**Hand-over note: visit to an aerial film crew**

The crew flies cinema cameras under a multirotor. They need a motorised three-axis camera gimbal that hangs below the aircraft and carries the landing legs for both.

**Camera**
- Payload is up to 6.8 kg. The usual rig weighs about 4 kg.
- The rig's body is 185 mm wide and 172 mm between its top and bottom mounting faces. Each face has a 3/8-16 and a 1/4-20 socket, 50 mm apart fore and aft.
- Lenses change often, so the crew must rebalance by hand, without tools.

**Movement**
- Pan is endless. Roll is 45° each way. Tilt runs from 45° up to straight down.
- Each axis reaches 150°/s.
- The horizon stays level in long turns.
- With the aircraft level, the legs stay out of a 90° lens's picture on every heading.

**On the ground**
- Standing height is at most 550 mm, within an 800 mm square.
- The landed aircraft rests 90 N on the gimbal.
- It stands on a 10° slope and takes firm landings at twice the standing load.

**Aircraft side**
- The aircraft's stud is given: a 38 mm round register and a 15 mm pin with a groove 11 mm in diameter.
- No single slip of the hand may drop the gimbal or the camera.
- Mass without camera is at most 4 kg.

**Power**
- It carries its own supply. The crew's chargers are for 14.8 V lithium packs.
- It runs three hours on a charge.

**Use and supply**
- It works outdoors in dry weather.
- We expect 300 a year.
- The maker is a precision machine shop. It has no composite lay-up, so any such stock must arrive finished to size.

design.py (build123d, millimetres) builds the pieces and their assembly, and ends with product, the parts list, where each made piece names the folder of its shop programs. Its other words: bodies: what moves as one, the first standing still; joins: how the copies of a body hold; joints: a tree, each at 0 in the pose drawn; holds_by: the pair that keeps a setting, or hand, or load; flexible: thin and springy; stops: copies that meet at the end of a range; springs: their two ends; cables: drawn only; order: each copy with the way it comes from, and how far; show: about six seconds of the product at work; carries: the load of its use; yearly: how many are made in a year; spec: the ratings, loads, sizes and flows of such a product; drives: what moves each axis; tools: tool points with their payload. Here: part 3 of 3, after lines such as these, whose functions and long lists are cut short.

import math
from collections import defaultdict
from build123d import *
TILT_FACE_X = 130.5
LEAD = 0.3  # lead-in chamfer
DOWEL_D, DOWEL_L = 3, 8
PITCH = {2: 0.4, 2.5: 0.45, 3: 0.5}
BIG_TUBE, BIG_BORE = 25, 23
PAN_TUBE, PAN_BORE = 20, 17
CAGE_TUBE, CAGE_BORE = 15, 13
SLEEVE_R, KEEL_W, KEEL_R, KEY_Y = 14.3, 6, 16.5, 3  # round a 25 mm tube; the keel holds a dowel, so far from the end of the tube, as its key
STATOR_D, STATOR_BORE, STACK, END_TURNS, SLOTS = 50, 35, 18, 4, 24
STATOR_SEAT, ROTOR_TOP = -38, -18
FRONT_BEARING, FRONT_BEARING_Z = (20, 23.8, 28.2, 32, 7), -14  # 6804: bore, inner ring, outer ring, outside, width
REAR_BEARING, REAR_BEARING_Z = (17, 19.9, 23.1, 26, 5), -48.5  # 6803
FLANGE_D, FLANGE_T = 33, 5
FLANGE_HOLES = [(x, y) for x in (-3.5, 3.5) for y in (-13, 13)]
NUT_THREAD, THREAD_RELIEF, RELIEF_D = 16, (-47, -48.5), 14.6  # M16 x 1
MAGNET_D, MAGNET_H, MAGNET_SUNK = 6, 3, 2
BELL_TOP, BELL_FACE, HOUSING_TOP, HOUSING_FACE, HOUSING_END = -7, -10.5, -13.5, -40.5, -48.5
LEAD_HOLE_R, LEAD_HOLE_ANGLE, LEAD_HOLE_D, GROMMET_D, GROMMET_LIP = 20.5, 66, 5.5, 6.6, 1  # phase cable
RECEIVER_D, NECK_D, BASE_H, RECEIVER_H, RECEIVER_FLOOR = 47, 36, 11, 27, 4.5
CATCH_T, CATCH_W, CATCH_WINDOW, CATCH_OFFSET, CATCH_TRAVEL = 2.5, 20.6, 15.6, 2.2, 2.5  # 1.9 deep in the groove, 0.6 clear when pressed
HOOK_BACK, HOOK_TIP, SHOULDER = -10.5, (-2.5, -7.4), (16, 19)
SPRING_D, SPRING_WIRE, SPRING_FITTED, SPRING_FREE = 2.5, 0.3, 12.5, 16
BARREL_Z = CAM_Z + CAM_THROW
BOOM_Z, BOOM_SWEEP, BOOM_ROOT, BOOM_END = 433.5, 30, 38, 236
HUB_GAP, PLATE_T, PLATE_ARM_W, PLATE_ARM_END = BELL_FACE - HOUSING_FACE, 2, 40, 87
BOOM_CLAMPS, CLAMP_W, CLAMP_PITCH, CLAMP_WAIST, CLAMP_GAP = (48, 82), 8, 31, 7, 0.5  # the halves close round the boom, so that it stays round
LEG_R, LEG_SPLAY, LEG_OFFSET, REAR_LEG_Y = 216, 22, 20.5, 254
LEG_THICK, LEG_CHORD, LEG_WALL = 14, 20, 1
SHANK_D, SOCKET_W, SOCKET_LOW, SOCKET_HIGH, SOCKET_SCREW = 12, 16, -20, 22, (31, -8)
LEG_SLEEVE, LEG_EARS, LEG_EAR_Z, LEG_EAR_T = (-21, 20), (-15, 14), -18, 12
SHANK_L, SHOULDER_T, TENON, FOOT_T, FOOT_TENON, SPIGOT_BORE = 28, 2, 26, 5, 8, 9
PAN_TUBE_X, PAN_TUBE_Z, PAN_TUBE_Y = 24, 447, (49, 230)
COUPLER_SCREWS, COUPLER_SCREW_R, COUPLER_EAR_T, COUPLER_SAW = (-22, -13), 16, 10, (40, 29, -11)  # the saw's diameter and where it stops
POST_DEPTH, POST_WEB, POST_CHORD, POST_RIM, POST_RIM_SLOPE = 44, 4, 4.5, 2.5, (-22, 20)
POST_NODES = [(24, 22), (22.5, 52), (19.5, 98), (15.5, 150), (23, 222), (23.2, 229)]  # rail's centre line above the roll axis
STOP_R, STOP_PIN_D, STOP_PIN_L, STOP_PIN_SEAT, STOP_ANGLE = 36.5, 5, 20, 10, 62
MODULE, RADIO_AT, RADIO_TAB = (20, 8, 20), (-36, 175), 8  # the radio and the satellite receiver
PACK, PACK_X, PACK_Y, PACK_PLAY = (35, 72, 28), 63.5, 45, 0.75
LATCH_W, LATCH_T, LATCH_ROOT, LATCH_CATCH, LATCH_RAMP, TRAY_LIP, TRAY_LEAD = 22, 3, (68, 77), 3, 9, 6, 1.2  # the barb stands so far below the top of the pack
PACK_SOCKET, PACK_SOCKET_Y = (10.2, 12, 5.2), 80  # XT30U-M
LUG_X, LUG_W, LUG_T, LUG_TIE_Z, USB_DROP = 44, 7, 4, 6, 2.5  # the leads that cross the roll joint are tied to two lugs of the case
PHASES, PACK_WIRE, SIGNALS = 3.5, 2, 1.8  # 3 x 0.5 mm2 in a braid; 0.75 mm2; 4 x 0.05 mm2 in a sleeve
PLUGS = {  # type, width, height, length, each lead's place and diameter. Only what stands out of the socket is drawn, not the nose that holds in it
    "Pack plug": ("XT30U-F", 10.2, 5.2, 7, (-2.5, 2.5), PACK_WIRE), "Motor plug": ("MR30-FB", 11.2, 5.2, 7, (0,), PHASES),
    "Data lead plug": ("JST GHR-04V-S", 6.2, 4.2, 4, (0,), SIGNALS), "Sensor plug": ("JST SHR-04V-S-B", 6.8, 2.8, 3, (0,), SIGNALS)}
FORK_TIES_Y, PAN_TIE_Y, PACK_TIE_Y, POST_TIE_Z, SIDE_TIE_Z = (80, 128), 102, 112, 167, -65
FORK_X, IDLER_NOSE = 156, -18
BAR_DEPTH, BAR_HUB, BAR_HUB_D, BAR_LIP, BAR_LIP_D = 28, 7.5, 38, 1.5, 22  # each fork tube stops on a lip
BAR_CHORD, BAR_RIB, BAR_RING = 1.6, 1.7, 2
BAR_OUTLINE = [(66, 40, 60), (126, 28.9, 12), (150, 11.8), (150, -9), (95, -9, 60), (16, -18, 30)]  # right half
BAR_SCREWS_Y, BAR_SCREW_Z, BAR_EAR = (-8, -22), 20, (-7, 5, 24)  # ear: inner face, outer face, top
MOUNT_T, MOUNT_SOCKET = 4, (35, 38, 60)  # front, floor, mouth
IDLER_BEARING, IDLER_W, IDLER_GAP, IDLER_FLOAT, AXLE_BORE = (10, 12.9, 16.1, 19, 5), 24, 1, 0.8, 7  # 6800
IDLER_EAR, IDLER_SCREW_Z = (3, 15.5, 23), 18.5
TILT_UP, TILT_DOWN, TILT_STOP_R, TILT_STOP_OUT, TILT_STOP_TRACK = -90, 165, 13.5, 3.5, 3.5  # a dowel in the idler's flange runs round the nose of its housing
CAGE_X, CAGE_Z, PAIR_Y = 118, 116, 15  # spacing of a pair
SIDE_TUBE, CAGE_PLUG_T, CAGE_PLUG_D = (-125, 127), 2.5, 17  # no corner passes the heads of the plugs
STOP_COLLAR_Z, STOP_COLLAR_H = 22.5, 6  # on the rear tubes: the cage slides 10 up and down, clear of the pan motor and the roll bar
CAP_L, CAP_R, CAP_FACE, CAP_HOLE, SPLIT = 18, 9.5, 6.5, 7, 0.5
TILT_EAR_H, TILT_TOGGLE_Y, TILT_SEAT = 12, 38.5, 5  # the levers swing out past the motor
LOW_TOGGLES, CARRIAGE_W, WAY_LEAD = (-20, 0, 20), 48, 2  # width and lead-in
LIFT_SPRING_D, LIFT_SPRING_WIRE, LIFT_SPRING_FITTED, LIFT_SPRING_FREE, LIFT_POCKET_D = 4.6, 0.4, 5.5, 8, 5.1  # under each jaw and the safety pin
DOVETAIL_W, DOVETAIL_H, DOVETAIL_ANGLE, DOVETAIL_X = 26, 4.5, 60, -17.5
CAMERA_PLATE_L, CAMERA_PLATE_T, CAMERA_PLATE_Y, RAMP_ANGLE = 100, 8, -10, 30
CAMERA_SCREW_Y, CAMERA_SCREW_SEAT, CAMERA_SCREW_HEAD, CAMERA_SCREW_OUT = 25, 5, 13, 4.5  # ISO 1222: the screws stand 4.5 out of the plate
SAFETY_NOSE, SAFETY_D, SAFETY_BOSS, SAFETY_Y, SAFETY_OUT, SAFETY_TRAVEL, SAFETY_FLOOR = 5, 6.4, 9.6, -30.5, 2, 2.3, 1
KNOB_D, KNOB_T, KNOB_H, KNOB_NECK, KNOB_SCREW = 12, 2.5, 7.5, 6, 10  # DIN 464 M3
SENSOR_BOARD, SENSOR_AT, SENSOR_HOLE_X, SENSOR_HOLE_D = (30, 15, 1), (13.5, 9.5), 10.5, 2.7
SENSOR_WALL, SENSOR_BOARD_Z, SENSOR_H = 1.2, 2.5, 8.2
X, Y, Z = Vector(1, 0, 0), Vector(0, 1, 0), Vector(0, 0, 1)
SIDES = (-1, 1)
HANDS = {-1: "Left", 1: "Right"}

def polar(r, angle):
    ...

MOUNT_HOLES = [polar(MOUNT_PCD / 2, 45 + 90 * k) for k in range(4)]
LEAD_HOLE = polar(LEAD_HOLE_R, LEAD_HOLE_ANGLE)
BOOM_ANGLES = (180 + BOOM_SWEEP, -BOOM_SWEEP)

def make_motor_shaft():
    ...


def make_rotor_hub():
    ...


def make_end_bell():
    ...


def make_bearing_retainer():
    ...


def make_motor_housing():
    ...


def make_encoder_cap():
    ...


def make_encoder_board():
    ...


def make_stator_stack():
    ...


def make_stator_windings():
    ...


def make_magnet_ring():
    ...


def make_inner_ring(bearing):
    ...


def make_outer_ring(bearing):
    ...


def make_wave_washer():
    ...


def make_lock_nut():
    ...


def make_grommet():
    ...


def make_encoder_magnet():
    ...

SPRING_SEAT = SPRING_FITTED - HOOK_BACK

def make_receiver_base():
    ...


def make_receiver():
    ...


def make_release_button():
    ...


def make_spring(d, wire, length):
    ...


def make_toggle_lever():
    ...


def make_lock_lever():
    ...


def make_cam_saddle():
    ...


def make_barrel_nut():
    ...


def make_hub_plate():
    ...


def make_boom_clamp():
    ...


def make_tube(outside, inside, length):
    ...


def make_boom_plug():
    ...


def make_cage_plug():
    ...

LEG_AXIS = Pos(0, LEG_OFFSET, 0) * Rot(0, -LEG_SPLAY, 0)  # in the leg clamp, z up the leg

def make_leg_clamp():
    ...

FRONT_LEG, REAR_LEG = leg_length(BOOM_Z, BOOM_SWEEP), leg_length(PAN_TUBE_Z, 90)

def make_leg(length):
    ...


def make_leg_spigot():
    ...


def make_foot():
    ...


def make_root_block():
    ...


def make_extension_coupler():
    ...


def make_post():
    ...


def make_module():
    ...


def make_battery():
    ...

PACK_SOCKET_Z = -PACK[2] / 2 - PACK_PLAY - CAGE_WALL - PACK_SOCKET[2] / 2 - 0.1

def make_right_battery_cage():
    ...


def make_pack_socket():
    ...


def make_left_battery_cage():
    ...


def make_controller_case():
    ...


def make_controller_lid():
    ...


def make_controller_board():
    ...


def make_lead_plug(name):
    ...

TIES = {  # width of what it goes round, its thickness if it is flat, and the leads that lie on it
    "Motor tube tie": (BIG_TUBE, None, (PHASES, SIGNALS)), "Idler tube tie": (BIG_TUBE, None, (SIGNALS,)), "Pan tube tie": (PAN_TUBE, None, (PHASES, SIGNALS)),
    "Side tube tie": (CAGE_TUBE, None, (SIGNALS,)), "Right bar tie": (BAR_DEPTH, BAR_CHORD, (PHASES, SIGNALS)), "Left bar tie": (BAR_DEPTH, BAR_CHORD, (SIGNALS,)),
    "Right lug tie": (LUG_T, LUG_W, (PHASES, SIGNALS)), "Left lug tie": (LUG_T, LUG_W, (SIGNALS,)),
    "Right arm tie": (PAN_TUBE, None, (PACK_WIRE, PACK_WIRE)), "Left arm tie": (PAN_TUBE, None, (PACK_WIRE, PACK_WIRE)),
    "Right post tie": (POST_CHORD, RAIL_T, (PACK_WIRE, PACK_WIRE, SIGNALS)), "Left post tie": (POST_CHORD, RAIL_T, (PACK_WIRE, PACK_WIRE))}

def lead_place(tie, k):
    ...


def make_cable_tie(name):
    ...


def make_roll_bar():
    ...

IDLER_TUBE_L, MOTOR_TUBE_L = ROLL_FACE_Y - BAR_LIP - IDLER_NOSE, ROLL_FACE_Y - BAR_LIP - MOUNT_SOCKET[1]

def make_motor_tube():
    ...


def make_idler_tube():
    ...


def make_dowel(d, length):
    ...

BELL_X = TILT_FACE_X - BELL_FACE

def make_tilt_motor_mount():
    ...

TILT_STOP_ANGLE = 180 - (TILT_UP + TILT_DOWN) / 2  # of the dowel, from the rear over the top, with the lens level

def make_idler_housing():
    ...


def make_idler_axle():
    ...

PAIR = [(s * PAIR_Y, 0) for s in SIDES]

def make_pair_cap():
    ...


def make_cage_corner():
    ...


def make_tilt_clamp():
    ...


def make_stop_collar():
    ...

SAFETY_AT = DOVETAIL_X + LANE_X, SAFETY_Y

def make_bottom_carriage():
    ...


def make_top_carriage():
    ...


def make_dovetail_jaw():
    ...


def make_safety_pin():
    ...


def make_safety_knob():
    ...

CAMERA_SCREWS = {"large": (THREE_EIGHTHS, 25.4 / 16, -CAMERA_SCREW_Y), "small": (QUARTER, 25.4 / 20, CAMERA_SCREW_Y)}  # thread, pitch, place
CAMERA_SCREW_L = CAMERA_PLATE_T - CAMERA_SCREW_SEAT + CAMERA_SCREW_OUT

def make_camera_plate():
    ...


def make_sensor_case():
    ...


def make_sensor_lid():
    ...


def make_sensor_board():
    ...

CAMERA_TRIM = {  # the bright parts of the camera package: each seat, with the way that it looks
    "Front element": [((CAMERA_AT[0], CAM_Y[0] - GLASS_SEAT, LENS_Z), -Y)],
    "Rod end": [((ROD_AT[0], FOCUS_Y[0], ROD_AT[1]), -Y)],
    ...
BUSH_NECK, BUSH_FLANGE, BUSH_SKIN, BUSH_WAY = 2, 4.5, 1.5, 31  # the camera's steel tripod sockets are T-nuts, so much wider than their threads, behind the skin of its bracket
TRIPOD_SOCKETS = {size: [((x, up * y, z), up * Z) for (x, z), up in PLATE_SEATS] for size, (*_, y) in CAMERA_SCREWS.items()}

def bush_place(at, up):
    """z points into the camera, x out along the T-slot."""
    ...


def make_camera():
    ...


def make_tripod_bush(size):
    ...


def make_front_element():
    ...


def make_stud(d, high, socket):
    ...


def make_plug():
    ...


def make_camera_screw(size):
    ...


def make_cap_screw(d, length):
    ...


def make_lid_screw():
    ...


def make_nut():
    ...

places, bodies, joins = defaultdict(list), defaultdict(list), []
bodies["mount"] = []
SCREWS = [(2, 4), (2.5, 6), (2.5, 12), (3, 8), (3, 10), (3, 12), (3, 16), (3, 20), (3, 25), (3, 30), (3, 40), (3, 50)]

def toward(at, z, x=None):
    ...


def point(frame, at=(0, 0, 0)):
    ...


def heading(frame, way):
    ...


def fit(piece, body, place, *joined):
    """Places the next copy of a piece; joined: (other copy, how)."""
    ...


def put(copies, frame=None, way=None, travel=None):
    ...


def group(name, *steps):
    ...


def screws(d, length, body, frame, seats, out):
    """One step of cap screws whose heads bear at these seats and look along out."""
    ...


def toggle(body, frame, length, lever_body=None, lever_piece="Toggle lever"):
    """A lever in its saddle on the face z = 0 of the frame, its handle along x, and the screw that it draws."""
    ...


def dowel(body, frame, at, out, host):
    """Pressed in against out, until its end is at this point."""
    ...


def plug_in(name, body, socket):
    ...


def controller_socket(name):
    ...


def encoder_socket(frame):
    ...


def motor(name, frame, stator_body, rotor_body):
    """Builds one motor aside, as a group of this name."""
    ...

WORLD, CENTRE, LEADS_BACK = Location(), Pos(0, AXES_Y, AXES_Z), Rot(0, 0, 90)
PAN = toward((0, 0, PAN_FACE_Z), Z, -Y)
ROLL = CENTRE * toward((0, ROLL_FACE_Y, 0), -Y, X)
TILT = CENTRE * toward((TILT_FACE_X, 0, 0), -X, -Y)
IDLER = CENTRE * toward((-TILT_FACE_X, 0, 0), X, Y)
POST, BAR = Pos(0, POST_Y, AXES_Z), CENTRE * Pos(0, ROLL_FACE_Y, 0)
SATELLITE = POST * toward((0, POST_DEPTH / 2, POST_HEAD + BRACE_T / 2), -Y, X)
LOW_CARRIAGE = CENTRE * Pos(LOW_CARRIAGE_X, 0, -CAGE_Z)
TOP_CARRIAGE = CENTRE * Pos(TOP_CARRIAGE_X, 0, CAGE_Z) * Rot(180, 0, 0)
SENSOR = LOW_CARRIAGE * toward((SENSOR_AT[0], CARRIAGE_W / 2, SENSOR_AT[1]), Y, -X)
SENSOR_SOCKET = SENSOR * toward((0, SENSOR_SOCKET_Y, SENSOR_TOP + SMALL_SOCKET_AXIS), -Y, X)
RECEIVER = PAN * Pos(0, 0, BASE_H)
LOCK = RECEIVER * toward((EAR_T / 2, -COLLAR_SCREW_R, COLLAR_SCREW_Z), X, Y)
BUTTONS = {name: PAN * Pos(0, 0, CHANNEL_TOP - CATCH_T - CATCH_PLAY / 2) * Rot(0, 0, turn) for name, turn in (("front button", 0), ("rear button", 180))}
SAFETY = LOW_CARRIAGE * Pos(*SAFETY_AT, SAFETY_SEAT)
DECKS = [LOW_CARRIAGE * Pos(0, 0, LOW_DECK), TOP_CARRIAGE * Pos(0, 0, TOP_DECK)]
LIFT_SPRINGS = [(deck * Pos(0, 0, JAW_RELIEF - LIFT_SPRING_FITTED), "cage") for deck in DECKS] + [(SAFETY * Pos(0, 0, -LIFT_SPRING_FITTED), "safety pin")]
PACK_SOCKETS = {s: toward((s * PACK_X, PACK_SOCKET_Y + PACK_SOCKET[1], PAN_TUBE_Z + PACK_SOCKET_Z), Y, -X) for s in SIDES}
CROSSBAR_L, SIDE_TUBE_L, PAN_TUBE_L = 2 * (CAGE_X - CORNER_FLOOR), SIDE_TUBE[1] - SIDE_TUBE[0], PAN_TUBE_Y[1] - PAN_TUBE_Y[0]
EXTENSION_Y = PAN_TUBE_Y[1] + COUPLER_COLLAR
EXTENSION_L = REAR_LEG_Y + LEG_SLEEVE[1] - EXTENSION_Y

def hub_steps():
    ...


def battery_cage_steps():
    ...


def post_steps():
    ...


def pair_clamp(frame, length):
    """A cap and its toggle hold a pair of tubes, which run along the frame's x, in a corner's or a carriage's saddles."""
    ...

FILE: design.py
def on_flange(frame):
    """The screws that hold a tilt clamp on the motor or the idler; they go in while the cage is still open."""
    return screws(3, 12, "cage", frame, [(x, y, TILT_FACE_X - CAGE_X - TILT_SEAT) for x, y in FLANGE_HOLES], Z)


def cage_steps():
    """The groups that are built aside, and the steps that close the cage from its right side on."""
    steps, corners, bars, sides = [], {}, {}, {}
    for up, name in ((-1, "bottom bars"), (1, "top bars")):
        left, right = corners[up] = [fit("Cage corner", "cage", CENTRE * toward((s * CAGE_X, 0, up * CAGE_Z), Z, s * X)) for s in SIDES]
        bars[up] = [fit("Crossbar", "cage", CENTRE * toward((-CROSSBAR_L / 2, y, up * CAGE_Z), X), (left, "glue"), (right, "glue")) for y, _ in PAIR]
        steps.append(group(name, put(left), put(bars[up], WORLD, X, 20), put(right, WORLD, X, 20)))
    for s, name in ((-1, "left side"), (1, "right side")):
        frame = CENTRE * toward((s * CAGE_X, 0, 0), Z, s * X)
        clamp = fit("Tilt clamp", "cage", frame)
        sides[s] = [fit("Side tube", "cage", frame * Pos(0, y, SIDE_TUBE[0]), (clamp, "clamp")) for y, _ in PAIR]
        collars = [put(fit("Stop collar", "cage", frame * toward((0, s * PAIR_Y, up * STOP_COLLAR_Z), up * Z), (sides[s][s > 0], "glue")), WORLD, up * Z, CAGE_Z) for up in SIDES]
        plugs = [put([fit("Cage plug", "cage", frame * toward((0, y, z), way), (tube, "glue")) for tube, (y, _) in zip(sides[s], PAIR)], WORLD, way, 10) for z, way in zip(SIDE_TUBE, (-Z, Z))]
        toggles = [step for e in SIDES for step in toggle("cage", frame * toward((CAP_FACE, e * TILT_TOGGLE_Y, 0), X, -Z), 20)]
        steps.append(group(name, put(clamp), put(sides[s], WORLD, Z, 150), *collars, *plugs, *toggles))
    axle = fit("Idler axle", "cage", IDLER)
    stop = dowel("cage", IDLER, (*polar(TILT_STOP_R, TILT_STOP_ANGLE), DOWEL_L - FLANGE_T - TILT_STOP_OUT), Z, axle)
    steps.append(group("idler side", put(axle), stop, put("@left side", WORLD, X, 20), on_flange(IDLER)))
    caps = {s: [step for up in SIDES for step in pair_clamp(CENTRE * toward((s * CAGE_X, 0, up * CAGE_Z), s * X, s * Z), 25)] for s in SIDES}
    joins.extend([corner, tube, "clamp"] for up in SIDES for s, corner in zip(SIDES, corners[up]) for tube in sides[s])
    build = [put("@right side", WORLD, -X, 20), on_flange(TILT), put("@bottom bars", WORLD, -X, 20), put("@top bars", WORLD, -X, 20), *caps[1], put("@idler side", WORLD, -X, 20), *caps[-1]]
    springs = [put(fit("Lift spring", "cage", frame), frame, Z, 14) for frame, _ in LIFT_SPRINGS]
    jaws = [put(fit("Dovetail jaw", "cage", deck), deck, Z, 10) for deck in DECKS]
    build += [group("bottom carriage", put(fit("Bottom carriage", "cage", LOW_CARRIAGE)), springs[2], put(fit("Safety pin", "safety pin", SAFETY), WORLD, Z, 10),
                    put(fit("Safety knob", "safety pin", LOW_CARRIAGE * toward((*SAFETY_AT, SPLIT), -Z)), WORLD, -Z, KNOB_SCREW + 2)),
              put("@bottom carriage", WORLD, Z, 20), springs[0], jaws[0]]
    for x in LOW_TOGGLES:
        build += pair_clamp(LOW_CARRIAGE * toward((x, 0, 0), -Z, X), 20 if x else 30)
    build += [put(fit("Top carriage", "cage", TOP_CARRIAGE), WORLD, -Z, 15), springs[1], jaws[1], *pair_clamp(TOP_CARRIAGE * toward((0, 0, 0), -Z, X), 50),
              put(fit("Sensor case", "cage", SENSOR), WORLD, Y, 15), put(fit("Sensor board", "cage", SENSOR * Pos(0, 0, SENSOR_BOARD_Z)), WORLD, Y, 15),
              put(fit("Sensor lid", "cage", SENSOR), WORLD, Y, 15), screws(2.5, 12, "cage", SENSOR, [(s * SENSOR_HOLE_X, 0, SENSOR_H) for s in SIDES], Z),
              plug_in("Sensor plug", "cage", SENSOR_SOCKET)]
    return steps, build


def fork_steps():
    groups, cage = cage_steps()
    at_mount, at_idler = CENTRE * Pos(BELL_X, 0, 0), CENTRE * Pos(-FORK_X, 0, 0)
    mount, idler = fit("Tilt motor mount", "fork", at_mount), fit("Idler housing", "fork", at_idler)
    right = fit("Motor tube", "fork", CENTRE * toward((FORK_X, MOUNT_SOCKET[1], 0), Y, -Z), (mount, "glue"), ("Roll bar-1", "clamp"))
    left = fit("Idler tube", "fork", at_idler * toward((0, IDLER_NOSE, 0), Y, -Z), (idler, "clamp"), ("Roll bar-1", "clamp"))
    seat = IDLER * Pos(0, 0, -FLANGE_T - IDLER_GAP - IDLER_BEARING[4])
    bearing = [fit("Idler bearing inner", "cage", seat), fit("Idler bearing outer", "fork", seat, (idler, "press"))]
    return [*groups, motor("tilt motor", TILT, "fork", "cage"),
            group("motor arm", put(mount), dowel("fork", at_mount, (-MOUNT_T, MOUNT_SOCKET[1] + KEY_Y, 0), -X, mount), put(right, WORLD, Y, 30), put("@tilt motor", WORLD, X, 25),
                  screws(3, 12, "fork", TILT, [(x, y, BELL_FACE + MOUNT_T) for x, y in MOUNT_HOLES], Z)),
            group("idler arm", put(idler), put(bearing, WORLD, X, 10), put(left, WORLD, Y, 35), dowel("fork", at_idler, (0, 0, -KEEL_R), -Z, idler),
                  put(fit("Boom plug", "fork", at_idler * toward((0, IDLER_NOSE, 0), -Y), (left, "glue")), WORLD, -Y, 10),
                  screws(3, 12, "fork", at_idler, [(IDLER_EAR[0], 0, IDLER_SCREW_Z)], -X)),
            group("tilt stage", put("@motor arm"), *cage, put("@idler arm", WORLD, -X, 20)),
            put("@tilt stage", WORLD, -Y, 260),
            *[screws(3, 12, "fork", BAR, [(s * (FORK_X + BAR_EAR[1]), y, BAR_SCREW_Z) for y in BAR_SCREWS_Y], s * X) for s in SIDES]]


def leg_steps(frame, tube, leg_piece, length, azimuth):
    """A clamp on the end of a tube, that tube's plug, and a leg with its chord along the flight path."""
    clamp = fit("Leg clamp", "pan link", frame, (tube, "clamp"))
    axis = frame * LEG_AXIS
    top = axis * Pos(0, 0, SOCKET_LOW) * Rot(0, 0, -azimuth)
    spigot = fit("Leg spigot", "pan link", top, (clamp, "clamp"))
    leg = fit(leg_piece, "pan link", top * Pos(0, 0, -SHOULDER_T), (spigot, "glue"))
    foot = fit("Foot", "pan link", top * Pos(0, 0, -SHOULDER_T - length), (leg, "glue"))
    return [put(clamp, frame, X, 50), put(fit("Boom plug", "pan link", frame * toward((LEG_SLEEVE[1], 0, 0), X), (tube, "glue")), frame, X, 10),
            screws(3, 12, "pan link", frame, [(x, -LEG_EAR_T / 2, LEG_EAR_Z) for x in LEG_EARS], -Y),
            group(leg, put(leg), put(spigot, axis, Z, 22), put(foot, axis, -Z, 12)), put(f"@{leg}", axis, -Z, 35),
            screws(3, 12, "pan link", axis, [(-LEG_EAR_T / 2, SOCKET_SCREW[0] - LEG_OFFSET, SOCKET_SCREW[1])], -X)]


def landing_gear_steps():
    steps = []
    for angle in BOOM_ANGLES:
        frame = Pos(0, 0, BOOM_Z) * Rot(0, 0, angle)
        boom = fit("Boom", "pan link", frame * toward((BOOM_ROOT, 0, 0), X))
        halves = [fit("Boom clamp", "pan link", frame * Pos(r, 0, 0) * Rot(turn, 0, 0), (boom, "clamp")) for r in BOOM_CLAMPS for turn in (0, 180)]
        spots = [(r, s * CLAMP_PITCH / 2) for r in BOOM_CLAMPS for s in SIDES]
        steps += [group(boom, put(boom), put(halves[::2], frame, Z, 15), put(halves[1::2], frame, -Z, 15)), put(f"@{boom}", frame, X, 60),
                  screws(3, 40, "pan link", frame, [(*p, -HUB_GAP / 2 - PLATE_T) for p in spots], -Z),
                  put([fit("Nut M3", "pan link", frame * Pos(*p, HUB_GAP / 2 + PLATE_T)) for p in spots], frame, Z, 10),
                  *leg_steps(frame * Pos(LEG_R, 0, 0), boom, "Front leg", FRONT_LEG, angle)]
    end = toward((-PAN_TUBE_X, PAN_TUBE_Y[1], PAN_TUBE_Z), Y, -X)
    coupler = fit("Extension coupler", "pan link", end, ("Pan tube-1", "clamp"))
    extension = fit("Extension tube", "pan link", toward((-PAN_TUBE_X, EXTENSION_Y, PAN_TUBE_Z), Y), (coupler, "glue"))
    return steps + [group("extension", put(coupler), put(extension, WORLD, Y, 30)), put("@extension", WORLD, Y, 30),
                    screws(3, 10, "pan link", end, [(COUPLER_EAR_T / 2, COUPLER_SCREW_R, z) for z in COUPLER_SCREWS], X),
                    *leg_steps(Pos(-PAN_TUBE_X, REAR_LEG_Y, PAN_TUBE_Z) * Rot(0, 0, 90), extension, "Rear leg", REAR_LEG, 90)]


def receiver_steps():
    return [put(fit("Receiver base", "mount", PAN), PAN, Z, 15),
            *[put(fit("Release button", name, frame), PAN, Z, 10) for name, frame in BUTTONS.items()],
            *[put(fit("Button spring", "mount", frame * toward((-HOOK_BACK, 0, CATCH_T / 2), X)), PAN, Z, 10) for frame in BUTTONS.values()],
            put(fit("Receiver", "mount", RECEIVER), PAN, Z, 15), screws(3, 20, "mount", RECEIVER, [(x, y, RECEIVER_FLOOR) for x, y in FLANGE_HOLES], Z),
            *toggle("mount", LOCK, 20, "lock lever", "Lock lever")]


def on_chord(s):
    """Half way along the slanted part of the roll bar's lower chord; z points at the hub."""
    outer, inner = (Vector(s * x, -BAR_DEPTH / 2, z) for x, z, _ in BAR_OUTLINE[4:6])
    along = (inner - outer).normalized()
    return BAR * toward((outer + inner) / 2 + s * Y.cross(along) * BAR_CHORD / 2, along, Y)


def on_rail(s):
    """On a rear corner of the post; z points down it."""
    low, high = (Vector(s * x, POST_DEPTH - POST_CHORD / 2, z) for x, z in POST_NODES[3:5])
    return POST * toward(low + (high - low) * (POST_TIE_Z - low.Z) / (high.Z - low.Z), low - high, Y)


TIE_PLACES = {  # body, what it goes round, and where; z points along the leads, toward the controller
    "Motor tube tie": ("fork", "Motor tube-1", [CENTRE * toward((FORK_X, y, 0), Y, X) for y in FORK_TIES_Y]),
    "Idler tube tie": ("fork", "Idler tube-1", [CENTRE * toward((-FORK_X, y, 0), Y, X) for y in FORK_TIES_Y]),
    "Pan tube tie": ("pan link", "Pan tube-2", [toward((PAN_TUBE_X, PAN_TIE_Y, PAN_TUBE_Z), Y, -X - Z)]),
    "Side tube tie": ("cage", "Side tube-1", [CENTRE * toward((-CAGE_X, PAIR_Y, SIDE_TIE_Z), Z, X)]),
    **{f"{side} bar tie": ("fork", "Roll bar-1", [on_chord(s)]) for s, side in HANDS.items()},
    **{f"{side} lug tie": ("pan link", "Controller case-1", [POST * toward((s * LUG_X, POST_DEPTH + LUG_T / 2, LUG_TIE_Z), Z, Y)]) for s, side in HANDS.items()},
    **{f"{side} arm tie": ("pan link", f"Pan tube-{1 + (s > 0)}", [toward((s * PAN_TUBE_X, PACK_TIE_Y, PAN_TUBE_Z), Y, s * X - 2 * Z)]) for s, side in HANDS.items()},
    **{f"{side} post tie": ("pan link", "Post-1", [on_rail(s)]) for s, side in HANDS.items()}}


def tie_steps():
    return [{"put": [fit(name, body, frame, (host, "tie")) for name, (body, host, frames) in TIE_PLACES.items() for frame in frames], "in_place": "tied"}]


def payload_steps():
    steps = [put(fit("Camera", "cage", CENTRE))]
    steps += [put(fit(name, "cage", CENTRE * toward(at, out), ("Camera-1", "glue")), WORLD, out, 30) for name, seats in CAMERA_TRIM.items() for at, out in seats]
    steps += [put(fit(f"Tripod bush {size}", "cage", CENTRE * bush_place(*seat)), bush_place(*seat), X, BUSH_WAY + 10) for size, seats in TRIPOD_SOCKETS.items() for seat in seats]
    for deck in DECKS:
        frame = deck * Pos(DOVETAIL_X, 0, 0)
        steps.append(put(fit("Camera plate", "cage", frame * Pos(0, CAMERA_PLATE_Y, 0)), frame, -Z, 15))
        steps += [put(fit(f"Camera screw {size}", "cage", frame * toward((0, y, CAMERA_SCREW_SEAT), -Z)), frame, -Z, 16) for size, (*_, y) in CAMERA_SCREWS.items()]
    steps = [group("camera", *steps), put("@camera", WORLD, -Y, 200) | {"aside": dict.fromkeys(bodies["safety pin"], [0, 0, -SAFETY_TRAVEL])}]
    for s, side in HANDS.items():
        pack = fit("Battery", "pan link", Pos(s * PACK_X, PACK_Y, PAN_TUBE_Z - PACK_PLAY), (f"{side} battery cage-1", "snap"))
        steps += [{"put": [pack], "path": [[0, PACK[1] + LATCH_RAMP + 3, 0], [s * 45, 0, 0]]}, plug_in("Pack plug", "pan link", PACK_SOCKETS[s])]
    return steps


# Screws in tapped holes, the safety knob and the motors' lock nuts take medium thread-locker; M3 screws are tightened to 1.1 N m, the halves of a boom clamp evenly.
# Each toggle's barrel and saddle are greased, and its screw, set so that the lever draws 500 N, has a nylon patch; all are listed plain
order = hub_steps() + receiver_steps() + battery_cage_steps() + post_steps() + fork_steps() + landing_gear_steps() + tie_steps() + payload_steps()


def copies(name, piece):
    return [place * piece for place in places[name]]


if __name__ == "__main__":
    assembly = Compound(children=[
        *copies("Receiver", make_receiver()),  # Receiver
        *copies("Receiver base", make_receiver_base()),  # Receiver base
        *copies("Release button", make_release_button()),  # Release button
        *copies("Button spring", make_spring(SPRING_D, SPRING_WIRE, SPRING_FITTED)),  # Button spring
        *copies("Lock lever", make_lock_lever()),  # Lock lever
        *copies("Motor shaft", make_motor_shaft()),  # Motor shaft
        *copies("Rotor hub", make_rotor_hub()),  # Rotor hub
        *copies("End bell", make_end_bell()),  # End bell
        *copies("Bearing retainer", make_bearing_retainer()),  # Bearing retainer
        *copies("Motor housing", make_motor_housing()),  # Motor housing
        *copies("Encoder cap", make_encoder_cap()),  # Encoder cap
        *copies("Encoder board", make_encoder_board()),  # Encoder board
        *copies("Encoder magnet", make_encoder_magnet()),  # Encoder magnet
        *copies("Stator stack", make_stator_stack()),  # Stator stack
        *copies("Stator windings", make_stator_windings()),  # Stator windings
        *copies("Magnet ring", make_magnet_ring()),  # Magnet ring
        *copies("Front bearing inner", make_inner_ring(FRONT_BEARING)),  # Front bearing inner
        *copies("Front bearing outer", make_outer_ring(FRONT_BEARING)),  # Front bearing outer
        *copies("Rear bearing inner", make_inner_ring(REAR_BEARING)),  # Rear bearing inner
        *copies("Rear bearing outer", make_outer_ring(REAR_BEARING)),  # Rear bearing outer
        *copies("Wave washer", make_wave_washer()),  # Wave washer

        *copies("Lock nut", make_lock_nut()),  # Lock nut
        *copies("Grommet", make_grommet()),  # Grommet
        *copies("Hub plate", make_hub_plate()),  # Hub plate
        *copies("Boom clamp", make_boom_clamp()),  # Boom clamp
        *copies("Boom", make_tube(BIG_TUBE, BIG_BORE, BOOM_END - BOOM_ROOT)),  # Boom
        *copies("Boom plug", make_boom_plug()),  # Boom plug
        *copies("Leg clamp", make_leg_clamp()),  # Leg clamp
        *copies("Leg spigot", make_leg_spigot()),  # Leg spigot
        *copies("Front leg", make_leg(FRONT_LEG)),  # Front leg
        *copies("Rear leg", make_leg(REAR_LEG)),  # Rear leg
        *copies("Foot", make_foot()),  # Foot
        *copies("Root block", make_root_block()),  # Root block
        *copies("Pan tube", make_tube(PAN_TUBE, PAN_BORE, PAN_TUBE_L)),  # Pan tube
        *copies("Extension coupler", make_extension_coupler()),  # Extension coupler
        *copies("Extension tube", make_tube(BIG_TUBE, BIG_BORE, EXTENSION_L)),  # Extension tube
        *copies("Post", make_post()),  # Post
        *copies("Radio receiver", make_module()),  # Radio receiver
        *copies("Satellite receiver", make_module()),  # Satellite receiver
        *copies("Left battery cage", make_left_battery_cage()),  # Left battery cage
        *copies("Right battery cage", make_right_battery_cage()),  # Right battery cage
        *copies("Battery", make_battery()),  # Battery
        *copies("Pack socket", make_pack_socket()),  # Pack socket
        *copies("Controller case", make_controller_case()),  # Controller case
        *copies("Controller board", make_controller_board()),  # Controller board
        *copies("Controller lid", make_controller_lid()),  # Controller lid
        *copies("Pack plug", make_lead_plug("Pack plug")),  # Pack plug
        *copies("Motor plug", make_lead_plug("Motor plug")),  # Motor plug
        *copies("Data lead plug", make_lead_plug("Data lead plug")),  # Data lead plug
        *copies("Sensor plug", make_lead_plug("Sensor plug")),  # Sensor plug
        *copies("Motor tube tie", make_cable_tie("Motor tube tie")),  # Motor tube tie
        *copies("Idler tube tie", make_cable_tie("Idler tube tie")),  # Idler tube tie
        *copies("Pan tube tie", make_cable_tie("Pan tube tie")),  # Pan tube tie
        *copies("Side tube tie", make_cable_tie("Side tube tie")),  # Side tube tie
        *copies("Right bar tie", make_cable_tie("Right bar tie")),  # Right bar tie
        *copies("Left bar tie", make_cable_tie("Left bar tie")),  # Left bar tie
        *copies("Right lug tie", make_cable_tie("Right lug tie")),  # Right lug tie
        *copies("Left lug tie", make_cable_tie("Left lug tie")),  # Left lug tie
        *copies("Right arm tie", make_cable_tie("Right arm tie")),  # Right arm tie
        *copies("Left arm tie", make_cable_tie("Left arm tie")),  # Left arm tie
        *copies("Right post tie", make_cable_tie("Right post tie")),  # Right post tie
        *copies("Left post tie", make_cable_tie("Left post tie")),  # Left post tie
        *copies("Roll bar", make_roll_bar()),  # Roll bar
        *copies("Stop pin", make_dowel(STOP_PIN_D, STOP_PIN_L)),  # Stop pin
        *copies("Dowel", make_dowel(DOWEL_D, DOWEL_L)),  # Dowel
        *copies("Motor tube", make_motor_tube()),  # Motor tube
        *copies("Idler tube", make_idler_tube()),  # Idler tube
        *copies("Tilt motor mount", make_tilt_motor_mount()),  # Tilt motor mount
        *copies("Idler housing", make_idler_housing()),  # Idler housing
        *copies("Idler axle", make_idler_axle()),  # Idler axle
        *copies("Idler bearing inner", make_inner_ring(IDLER_BEARING)),  # Idler bearing inner
        *copies("Idler bearing outer", make_outer_ring(IDLER_BEARING)),  # Idler bearing outer
        *copies("Tilt clamp", make_tilt_clamp()),  # Tilt clamp
        *copies("Side tube", make_tube(CAGE_TUBE, CAGE_BORE, SIDE_TUBE_L)),  # Side tube
        *copies("Crossbar", make_tube(CAGE_TUBE, CAGE_BORE, CROSSBAR_L)),  # Crossbar
        *copies("Cage plug", make_cage_plug()),  # Cage plug
        *copies("Stop collar", make_stop_collar()),  # Stop collar
        *copies("Cage corner", make_cage_corner()),  # Cage corner
        *copies("Pair cap", make_pair_cap()),  # Pair cap
        *copies("Bottom carriage", make_bottom_carriage()),  # Bottom carriage
        *copies("Top carriage", make_top_carriage()),  # Top carriage
        *copies("Dovetail jaw", make_dovetail_jaw()),  # Dovetail jaw
        *copies("Lift spring", make_spring(LIFT_SPRING_D, LIFT_SPRING_WIRE, LIFT_SPRING_FITTED)),  # Lift spring
        *copies("Safety pin", make_safety_pin()),  # Safety pin
        *copies("Safety knob", make_safety_knob()),  # Safety knob
        *copies("Camera plate", make_camera_plate()),  # Camera plate
        *copies("Toggle lever", make_toggle_lever()),  # Toggle lever
        *copies("Barrel nut", make_barrel_nut()),  # Barrel nut
        *copies("Cam saddle", make_cam_saddle()),  # Cam saddle
        *copies("Sensor case", make_sensor_case()),  # Sensor case
        *copies("Sensor board", make_sensor_board()),  # Sensor board
        *copies("Sensor lid", make_sensor_lid()),  # Sensor lid
        *copies("Camera", make_camera()),  # Camera
        *copies("Front element", make_front_element()),  # Front element
        *copies("Rod end", make_stud(24, 6, 13)),  # Rod end
        *copies("Plug", make_plug()),  # Plug
        *copies("Record button", make_stud(11, 2, 6)),  # Record button
        *copies("Frame socket", make_stud(7, 3, 4)),  # Frame socket
        *copies("Mount stud", make_stud(7, 1.5, 3)),  # Mount stud
        *copies("Corner stud", make_stud(6, 1, 2.5)),  # Corner stud
        *copies("Tripod bush large", make_tripod_bush("large")),  # Tripod bush large
        *copies("Tripod bush small", make_tripod_bush("small")),  # Tripod bush small
        *copies("Camera screw large", make_camera_screw("large")),  # Camera screw large
        *copies("Camera screw small", make_camera_screw("small")),  # Camera screw small
        *copies("Lid screw", make_lid_screw()),  # Lid screw
        *copies("Nut M3", make_nut()),  # Nut M3
        *copies("Screw M2x4", make_cap_screw(2, 4)),  # Screw M2x4
        *copies("Screw M2.5x6", make_cap_screw(2.5, 6)),  # Screw M2.5x6
        *copies("Screw M2.5x12", make_cap_screw(2.5, 12)),  # Screw M2.5x12
        *copies("Screw M3x8", make_cap_screw(3, 8)),  # Screw M3x8
        *copies("Screw M3x10", make_cap_screw(3, 10)),  # Screw M3x10
        *copies("Screw M3x12", make_cap_screw(3, 12)),  # Screw M3x12
        *copies("Screw M3x16", make_cap_screw(3, 16)),  # Screw M3x16
        *copies("Screw M3x20", make_cap_screw(3, 20)),  # Screw M3x20
        *copies("Screw M3x25", make_cap_screw(3, 25)),  # Screw M3x25
        *copies("Screw M3x30", make_cap_screw(3, 30)),  # Screw M3x30
        *copies("Screw M3x40", make_cap_screw(3, 40)),  # Screw M3x40
        *copies("Screw M3x50", make_cap_screw(3, 50)),  # Screw M3x50
    ])

BLACK = "black anodised"
ALLOY, STRONG_ALLOY = "aluminium 6061-T6", "aluminium 7075-T6"
MADE = {
    ALLOY: ["Receiver", "Receiver base", "Rotor hub", "End bell", "Bearing retainer", "Motor housing", "Encoder cap", "Boom clamp", "Boom plug", "Stop collar",
            "Extension coupler", "Tilt motor mount", "Idler housing", "Cage plug", "Cage corner", "Bottom carriage", "Top carriage", "Camera plate"],
    STRONG_ALLOY: ["Motor shaft", "Idler axle", "Hub plate", "Root block", "Leg spigot", "Post", "Roll bar", "Dovetail jaw", "Leg clamp", "Tilt clamp", "Pair cap", "Toggle lever", "Lock lever"],
    "stainless steel 420": ["Barrel nut"],  # quenched and tempered
    "stainless steel 304": ["Release button", "Button spring", "Lift spring", "Safety pin"],
    "acetal (POM)": ["Cam saddle"],
    "PA12": ["Left battery cage", "Right battery cage", "Controller case", "Controller lid", "Sensor case", "Sensor lid"],
    "rubber EPDM": ["Foot", "Grommet"],
    "FR4": ["Controller board", "Encoder board", "Sensor board"],
}
FINISH = {ALLOY: BLACK, STRONG_ALLOY: BLACK, "PA12": "black plastic", "acetal (POM)": "black plastic", "rubber EPDM": "black rubber", "FR4": "green plastic"}
# A stock lamination, stacked and wound to order. Its ratings are estimates
# 0.123 N m/A on 0.8 ohm: rated torque takes 3.5 V and leaves 15.5 W in the housing; the peak, 12.2 A for 3 s, takes 10.5 V of a flat pack's 12.
MOTOR_OHMS, MOTOR_AMPS, PEAK_AMPS, VOLTS = 0.8, 4.4, 12.2, 14.8
MOTOR = f"frameless torque motor 50 x 18, bore 26, 24 slots, 28 poles, for {VOLTS} V, {MOTOR_OHMS} ohm between phases, 0.54 N m at {MOTOR_AMPS} A, peak 1.5 N m at {PEAK_AMPS} A"


def carbon(name, area, length):
    return {"bought": f"carbon fibre {name}, {length:g} long", "material": "carbon fibre", "finish": "#242426 plastic", "grams": round(area * length * 0.00155, 1)}


def carbon_tube(outside, inside, length, ends=""):
    return carbon(f"tube {outside} x {inside}, ground to h8{ends}", math.pi / 4 * (outside ** 2 - inside ** 2), length)


def carbon_leg(length):  # no stock size: a laminator makes it to order
    return carbon(f"streamline tube {LEG_CHORD} x {LEG_THICK} x {LEG_WALL}", math.pi * LEG_WALL * ((LEG_CHORD + LEG_THICK) / 2 - LEG_WALL), length)


def thread(male, d, pitch, start, end):
    return {"male": male, "d": d, "pitch": pitch, "from": list(start), "to": list(end)}


def prop(what, material, finish, grams):
    return {"bought": what, "prop": True, "material": material, "finish": finish, "grams": grams}


def cable(d, colour, *runs):
    """A run is a body and the points that the cable passes on it; both ends go in straight."""
    stations = [(body, Vector(*p)) for body, *points in runs for p in points]
    legs = [(b - a) / (b - a).length ** 2 for (_, a), (_, b) in zip(stations, stations[1:])]  # at each point it heads nearer to the shorter leg
    ways = [way.normalized() for way in (legs[0], legs[0], *[a + b for a, b in zip(legs[1:], legs[2:-1])], legs[-1], legs[-1])]
    return {"d": d, "finish": f"{colour} rubber", "through": [[body, [round(v, 2) for v in p], [round(v, 3) for v in way]] for (body, p), way in zip(stations, ways)]}


def on(frame, *points):
    return [point(frame, p) for p in points]


def from_windings(frame):
    return [point(frame * LEADS_BACK, (*LEAD_HOLE, z)) for z in (STATOR_SEAT - END_TURNS, HOUSING_END - GROMMET_LIP)]


def from_encoder(frame):
    return [point(encoder_socket(frame), (0, 0, out)) for out in (0, 10)]


def tied(name, k=0):
    return [point(frame, (lead_place(name, k), 0, z)) for frame in TIE_PLACES[name][2] for z in (-4, 4)]


def into(name, aside=0):
    return [point(controller_socket(name), (aside, 0, out)) for out in (10, 0)]


def pack_lead(s, pole, colour):
    """A pack's own lead, 70 long: from its rear to the socket under its cage. pole is its side of the plug."""
    rear, height = PACK_Y + PACK[1] - PACK_SOCKET_Y - PACK_SOCKET[1], -PACK_SOCKET_Z - 4
    return cable(PACK_WIRE, colour, ("pan link", *on(PACK_SOCKETS[s], *[(2.5 * pole, z, y) for y, z in ((rear, height), (rear + 8, height), (rear + 16, height / 2), (rear + 8, 0), (9, 0), (0, 0))])))


def supply_lead(s, pole, colour):
    """From that socket along the pan tube and down the post, with slack for the post's travel."""
    side, k = HANDS[s], int(pole > 0)
    way = lambda frame, *points: on(frame, *[(s * x + 1.1 * pole, y, z + 1.1 * pole) for x, y, z in points])
    return cable(PACK_WIRE, colour, ("pan link", *on(PACK_SOCKETS[s], *[(2.5 * pole, 0, -PACK_SOCKET[1] - out) for out in (0, 6)]), *way(WORLD, (55, 64, 423), (44, 72, 420), (37, 92, 427)), *tied(f"{side} arm tie", k),
                                     *way(POST, (31, -14, 216), (31, 15, 210), (27, 42, 200)), *tied(f"{side} post tie", k), *way(POST, (19, 50, 142), (29, 55, 124)), *into(f"{side.lower()} pack", 2.5 * pole)))


def round_roll(s, k=0):
    """A slack loop across the roll joint, from the bar's tie to the lug's; k counts the leads in it."""
    return [*on(POST, *[(s * x, y, z - 3 * k) for x, y, z in ((39, 1 - 2 * k, -21), (42, 19, -42), (45, 42 + 3 * k, -37), (LUG_X, 50 + 3 * k, -14))]), *tied(f"{HANDS[s]} lug tie", k)]


product = {
    "name": "Three-axis cinema gimbal on aerial landing legs",
    "yearly": 300,
    "pieces": {
        **{name: {"folder": name.lower().replace(" ", "_"), "material": material, "finish": FINISH.get(material, "stainless steel")} for material, names in MADE.items() for name in names},
        **{f"Screw M{d}x{length}": {"bought": f"ISO4762 M{d}x{length}", "finish": "stainless steel"} for d, length in SCREWS},
        **{f"{name} bearing {ring}": {"bought": f"BEARING {size}"} for name, size in (("Front", 6804), ("Rear", 6803), ("Idler", 6800)) for ring in ("inner", "outer")},
        "Nut M3": {"bought": "ISO10511 M3", "finish": "stainless steel"},
        "Lid screw": {"bought": "TAPPING 2.9x13"},
        "Stop pin": {"bought": f"hardened dowel pin {STOP_PIN_D} m6 x {STOP_PIN_L}, steel, ISO 8734", "material": "hardened steel, 60 HRC", "finish": "ground steel", "grams": 3.1},
        "Dowel": {"bought": f"hardened dowel pin {DOWEL_D} m6 x {DOWEL_L}, steel, ISO 8734", "material": "hardened steel, 60 HRC", "finish": "ground steel", "grams": 0.44},
        "Safety knob": {"bought": f"knurled thumb screw M3 x {KNOB_SCREW}, with collar, head {KNOB_D} x {KNOB_H}", "material": "stainless steel 303", "finish": "stainless steel", "grams": 3.7,
                        "threads": [thread(True, 3, PITCH[3], (0, 0, 0), (0, 0, -KNOB_SCREW))]},
        "Encoder magnet": {"bought": f"diametrically magnetised disc magnet {MAGNET_D} x {MAGNET_H}, two poles, N35SH", "material": "neodymium", "finish": "nickel", "grams": 0.64},
        "Stator stack": {"bought": MOTOR, "material": "laminated silicon steel", "finish": "steel", "grams": 103},
        "Stator windings": {"bought": MOTOR, "material": "copper, potted", "finish": "copper", "grams": 34},
        "Magnet ring": {"bought": MOTOR, "material": "steel ring with neodymium magnets", "finish": "nickel", "grams": 60},
        "Wave washer": {"bought": "wave spring washer for bearing 6000, 25.6 x 21.4 x 0.3, 40 N", "material": "spring steel", "finish": "bright steel", "grams": 0.4, "flexible": True},
        "Lock nut": {"bought": "slotted round panel nut M16x1, 20 wide, 3 thick, brass", "material": "brass", "finish": "nickel", "grams": 3, "threads": [thread(False, NUT_THREAD, 1, (0, 0, 0), (0, 0, 3))]},
        "Boom": carbon_tube(BIG_TUBE, BIG_BORE, BOOM_END - BOOM_ROOT),
        "Extension tube": carbon_tube(BIG_TUBE, BIG_BORE, EXTENSION_L),
        "Motor tube": carbon_tube(BIG_TUBE, BIG_BORE, MOTOR_TUBE_L, ", notched at both ends"),  # by its supplier, in one set-up
        "Idler tube": carbon_tube(BIG_TUBE, BIG_BORE, IDLER_TUBE_L, ", notched and drilled in line"),
        "Pan tube": carbon_tube(PAN_TUBE, PAN_BORE, PAN_TUBE_L),
        "Side tube": carbon_tube(CAGE_TUBE, CAGE_BORE, SIDE_TUBE_L),
        "Crossbar": carbon_tube(CAGE_TUBE, CAGE_BORE, CROSSBAR_L),
        "Front leg": carbon_leg(FRONT_LEG),
        "Rear leg": carbon_leg(REAR_LEG),
        "Battery": {"bought": "lithium polymer battery pack 4S 14.8 V 1300 mAh 25C, with protection board, thermistor and XT30 lead", "material": "lithium polymer", "finish": "#2a2a2c plastic", "grams": 135},
        "Pack socket": {"bought": "keyed cable socket XT30U-M", "material": "PA6", "finish": "yellow plastic", "grams": 1},
        **{name: {"bought": f"keyed cable plug {kind}", "material": "PA6", "finish": "yellow plastic" if height > 5 else "white plastic", "grams": round(width * height * length * 0.002, 2)}
           for name, (kind, width, height, length, *_) in PLUGS.items()},
        **{name: {"bought": f"cable tie 2.5 x 160, nylon, 80 N, round the {name[:-4].lower()}", "material": "pa66", "finish": "black plastic", "grams": 0.3, "flexible": True} for name in TIES},
        "Radio receiver": {"bought": "2.4 GHz serial radio receiver module with Bluetooth LE, 3.3 V 0.1 W", "material": "ABS", "finish": "black plastic", "grams": 4},
        "Satellite receiver": {"bought": "serial GNSS receiver module with aerial, compass and barometer, 3.3 V 0.1 W", "material": "ABS", "finish": "black plastic", "grams": 7},
        **{f"Camera screw {size}": {"bought": f"camera screw {name} x {CAMERA_SCREW_L:g}", "material": "stainless steel 303", "finish": "stainless steel", "grams": grams,
                                    "threads": [thread(True, *CAMERA_SCREWS[size][:2], (0, 0, 0), (0, 0, -CAMERA_SCREW_L))]} for size, name, grams in (("large", "3/8-16", 6.2), ("small", "1/4-20", 4.1))},
        "Camera": prop("cinema camera with prime lens, bracket, side module and focus drive", "aluminium", "#202124 plastic", 4000),
        **{f"Tripod bush {size}": {"bought": f"tripod socket {name}, as a square T-nut", "material": "stainless steel 303", "finish": "stainless steel", "grams": grams,
                                   "threads": [thread(False, *CAMERA_SCREWS[size][:2], (0, 0, LEAD), (0, 0, CAMERA_SCREW_OUT))]} for size, name, grams in (("large", "3/8-16", 3.3), ("small", "1/4-20", 2.3))},
        "Front element": prop("front element of the lens", "glass", "#2b2230 plastic", 27),
        "Rod end": prop("end of the 15 mm lens rod", "aluminium", "aluminium", 6),
        "Plug": prop("round plug of the focus drive", "brass", "nickel", 14),
        "Record button": prop("bezel of the record button", "aluminium", "aluminium", 0.4),
        "Frame socket": prop("coaxial socket of the side frame", "brass", "brass", 0.6),
        "Mount stud": prop("head of a lens mount stud", "steel", "steel", 0.4),
        "Corner stud": prop("head of a front plate stud", "steel", "steel", 0.15),
    },
    "bodies": dict(bodies),
    "joins": joins,
    # Four settings balance a load: the post along the pan tubes, the side tubes in the tilt clamps, the carriages along the crossbars and the plates in their dovetails.
    # The post slides 30 forward and 15 back, the cage 10 up and down (for a lower camera its bars slide closer), the plate 28 forward and 22 back.
    # They are listed as set, and their 14 toggles as shut. The rear toggles of the tilt clamps open with the lens turned up
    "joints": [
        {"name": "pan", "type": "hinge", "on": "mount", "moves": "pan link", "at": point(PAN), "axis": [0, 0, 1]},
        {"name": "roll", "type": "hinge", "on": "pan link", "moves": "fork", "at": point(ROLL), "axis": [0, 1, 0], "range": [-STOP_ANGLE, STOP_ANGLE]},
        # The cage tilts from 90 up to 165 down, between its stops. This camera's focus drive would meet the roll bar at 108, so the controller's limit for it stands here
        {"name": "tilt", "type": "hinge", "on": "fork", "moves": "cage", "at": point(TILT), "axis": [1, 0, 0], "range": [TILT_UP, 105]},
        {"name": "lock lever", "type": "hinge", "on": "mount", "moves": "lock lever", "at": point(LOCK, (0, 0, BARREL_Z)), "axis": heading(LOCK, -Y), "range": [0, 158], "holds_by": ["Lock lever-1", "Cam saddle-1"]},
        *[{"name": name, "type": "slide", "on": "mount", "moves": name, "at": point(frame), "axis": heading(frame, -X), "range": [0, CATCH_TRAVEL]} for name, frame in BUTTONS.items()],
        {"name": "safety pin", "type": "slide", "on": "cage", "moves": "safety pin", "at": point(SAFETY), "axis": [0, 0, -1], "range": [0, SAFETY_TRAVEL]},
    ],
    "stops": [{"joint": "tilt", "at": TILT_UP, "between": ["Dowel-7", "Idler housing-1"]},
              *[{"joint": name, "at": at, "between": [f"Release button-{k}", "Receiver base-1"]} for k, name in enumerate(BUTTONS, 1) for at in (0, CATCH_TRAVEL)],
              *[{"joint": "safety pin", "at": at, "between": [copy, "Bottom carriage-1"]} for at, copy in ((0, "Safety knob-1"), (SAFETY_TRAVEL, "Safety pin-1"))]],
    "springs": [*[{"copy": f"Button spring-{k}", "from": [other, point(frame, (-HOOK_BACK, 0, CATCH_T / 2))], "to": [name, point(frame, (SPRING_SEAT, 0, CATCH_T / 2))]}
                  for k, ((name, frame), other) in enumerate(zip(BUTTONS.items(), reversed(BUTTONS)), 1)],
                *[{"copy": f"Lift spring-{k}", "from": ["cage", point(frame)], "to": [body, point(frame, (0, 0, LIFT_SPRING_FITTED))]} for k, (frame, body) in enumerate(LIFT_SPRINGS, 1)]],
    "drives": [{"joint": joint, "by": [f"Stator stack-{k}", f"Magnet ring-{k}"], "rated": 0.54, "peak": 1.5, "speed": 150, "brake": False} for k, joint in enumerate(("pan", "roll", "tilt"), 1)],
    "carries": [{"on": ["Receiver-1"], "newtons": 90}],  # the aircraft, when it has landed
    "tools": [{"on": "Camera plate-1", "at": point(CENTRE, (-7.5, 0, 0)), "payload_kg": 6.8}],  # slid left, against the weight of the tilt motor
    # Rails: VBAT 14.8 V (12 to 16.8): two packs, each through a 15 A fuse, a transistor that the main switch works, and an ideal diode; the switch is the stop and cuts all three bridges.
    #        3.3 V, 2 A: step-down converter on VBAT, for the processor, the encoders, the attitude sensor, the radio and the satellite receiver. No brakes, fans or slip ring.
    # Pan, roll and tilt motor: a three-phase bridge each, 4.4 A rated and 12.2 A peak, by a three-core cable on an MR30 plug. Pulsed from VBAT, a motor draws 1 A at its rating
    #        and 8.7 A at its peak: 26 A for all three from two packs. The controller holds the sum to 14 A a pack, counts I2t from each shunt, and cuts a motor whose thermistor passes 80 C.
    # Pan, roll and tilt encoder: a timer input each, and an analogue one for the thermistor beside it, by a four-core lead. Attitude sensor: I2C, four cores.
    # Radio (steering and tuning) and satellite receiver (holds horizon and heading in turns): serial, four cores each. Firmware goes in by the USB socket.
    # Each pack: its own red and black lead to an XT30 socket under its cage, and two tied leads from there. The last cables belong to the camera, which has its own supply.
    "cables": [
        cable(PHASES, "black", ("pan link", *from_windings(PAN), (8, 33, 394), (9, 60, 403), (10, 82, 429), *tied("Pan tube tie"), (9, 126, 429), *on(POST, (3, 0, 220), (2, 40, 219), (1, 55, 200), (1, 56, 147)), *into("pan motor"))),
        cable(PHASES, "black", ("pan link", *from_windings(ROLL), *on(POST, (-23, 58, 9), (-40, 68, 15), (-66, 63, 27), (-78, 57, 44)), *into("roll motor"))),
        cable(PHASES, "black", ("fork", *from_windings(TILT), *on(CENTRE, (193, 33, 7), (181, 58, 3)), *tied("Motor tube tie"), *on(CENTRE, (173, 150, 0), (173, 175, -1), (161, 186, -3), (135, 182, -7), (95, 179, -8)), *tied("Right bar tie")),
              ("pan link", *round_roll(1), *on(POST, (56, 52, 21), (74, 54, 29), (79, 56, 45)), *into("tilt motor"))),
        cable(SIGNALS, "black", ("pan link", *from_encoder(PAN), (2, 58, 406), (6, 82, 428), *tied("Pan tube tie", 1), (5, 126, 427), *on(POST, (-2, 0, 220), (-3, 40, 219), (-3, 54, 200), (12, 56, 142)), *into("pan encoder"))),
        cable(SIGNALS, "black", ("pan link", *from_encoder(ROLL), *on(POST, (-31, 51, 5), (-28, 54, 17)), *into("roll encoder"))),
        cable(SIGNALS, "black", ("fork", *from_encoder(TILT), *on(CENTRE, (180, 58, -1)), *tied("Motor tube tie", 1), *on(CENTRE, (176, 150, 0), (176, 176, -1), (162, 189, -3), (135, 185, -7), (95, 182, -8)), *tied("Right bar tie", 1)),
              ("pan link", *round_roll(1, 1), *on(POST, (38, 55, 19)), *into("tilt encoder"))),
        cable(SIGNALS, "black", ("cage", *on(SENSOR_SOCKET, (0, 0, 0), (0, 0, 6)), *on(CENTRE, (22, 29, -141), (35, 31, -127), (22, 42, -113), (-40, 32, -113), (-92, 27, -107), (-107, 17, -85)), *tied("Side tube tie"),
                                 *on(CENTRE, (-102, 4, -15), (-106, 0, 17), (-122, -1, 22))),
              ("fork", *on(CENTRE, (-135, -14, 19), (-138, -30, 0), (-138, -14, -18), (-138, 10, -18), (-141, 44, -4)), *tied("Idler tube tie"), *on(CENTRE, (-137, 147, 1), (-133, 173, 1), (-120, 180, -3), (-95, 178, -8)), *tied("Left bar tie")),
              ("pan link", *round_roll(-1), *on(POST, (-39, 53, 19)), *into("sensor"))),
        cable(SIGNALS, "black", ("pan link", *on(POST, *[(RADIO_AT[0] + 6, POST_WEB + 4, RADIO_AT[1] - drop) for drop in (MODULE[2] / 2, 15)], (-26, 26, 148), (-22, 50, 134)), *into("radio"))),
        cable(SIGNALS, "black", ("pan link", *on(SATELLITE, *[(0, 4, -out) for out in (MODULE[2] / 2, 20)]), *on(POST, (3, 52, 236), (14, 52, 202)), *tied("Right post tie", 2),
                                 *on(POST, (24, 61, 137), (48, 58, 110), (67, 56, 94)), *into("satellite receiver"))),
        *[lead(s, pole, colour) for lead in (pack_lead, supply_lead) for s in SIDES for pole, colour in ((-1, "black"), (1, "red"))],
        cable(5, "black", ("cage", *on(CENTRE, (48, -10, 93), (54, -10, 93), (77, -32, 73), (89, -58, 10), (85, -62, -65), (56, -64, -105), (20, -72, -105), (-2, -80, -83), (-24, -96, -93), (-44, -108, -99), (-54, -108, -99)))),
        cable(2.5, "black", ("cage", *on(CENTRE, (-90, -108, -105), (-96, -108, -105), (-106, -92, -89), (-104, -55, -63), (-90, -30, -50), (-82, -30, -50)))),
        cable(2.5, "black", ("cage", *on(CENTRE, (-124, -108, -127), (-126, -108, -127), (-134, -97, -126), (-122, -85, -124), (-96, -66, -108), (-80, -45, -88), (-70, -45, -88)))),
    ],
    "order": order,
    "show": [{"move": {"pan": 40, "tilt": 35}, "seconds": 1.5}, {"move": {"roll": 35}, "seconds": 1}, {"move": {"pan": -40, "roll": -35, "tilt": -55}, "seconds": 2}, {"move": {"pan": 0, "roll": 0, "tilt": 0}, "seconds": 1.5}],
    "spec": {"grams": 3070, "volts": VOLTS, "run_hours": 3},  # mass: an estimate, 2.5 kg of gimbal, 0.3 of landing gear and 0.27 of batteries; without the camera
}
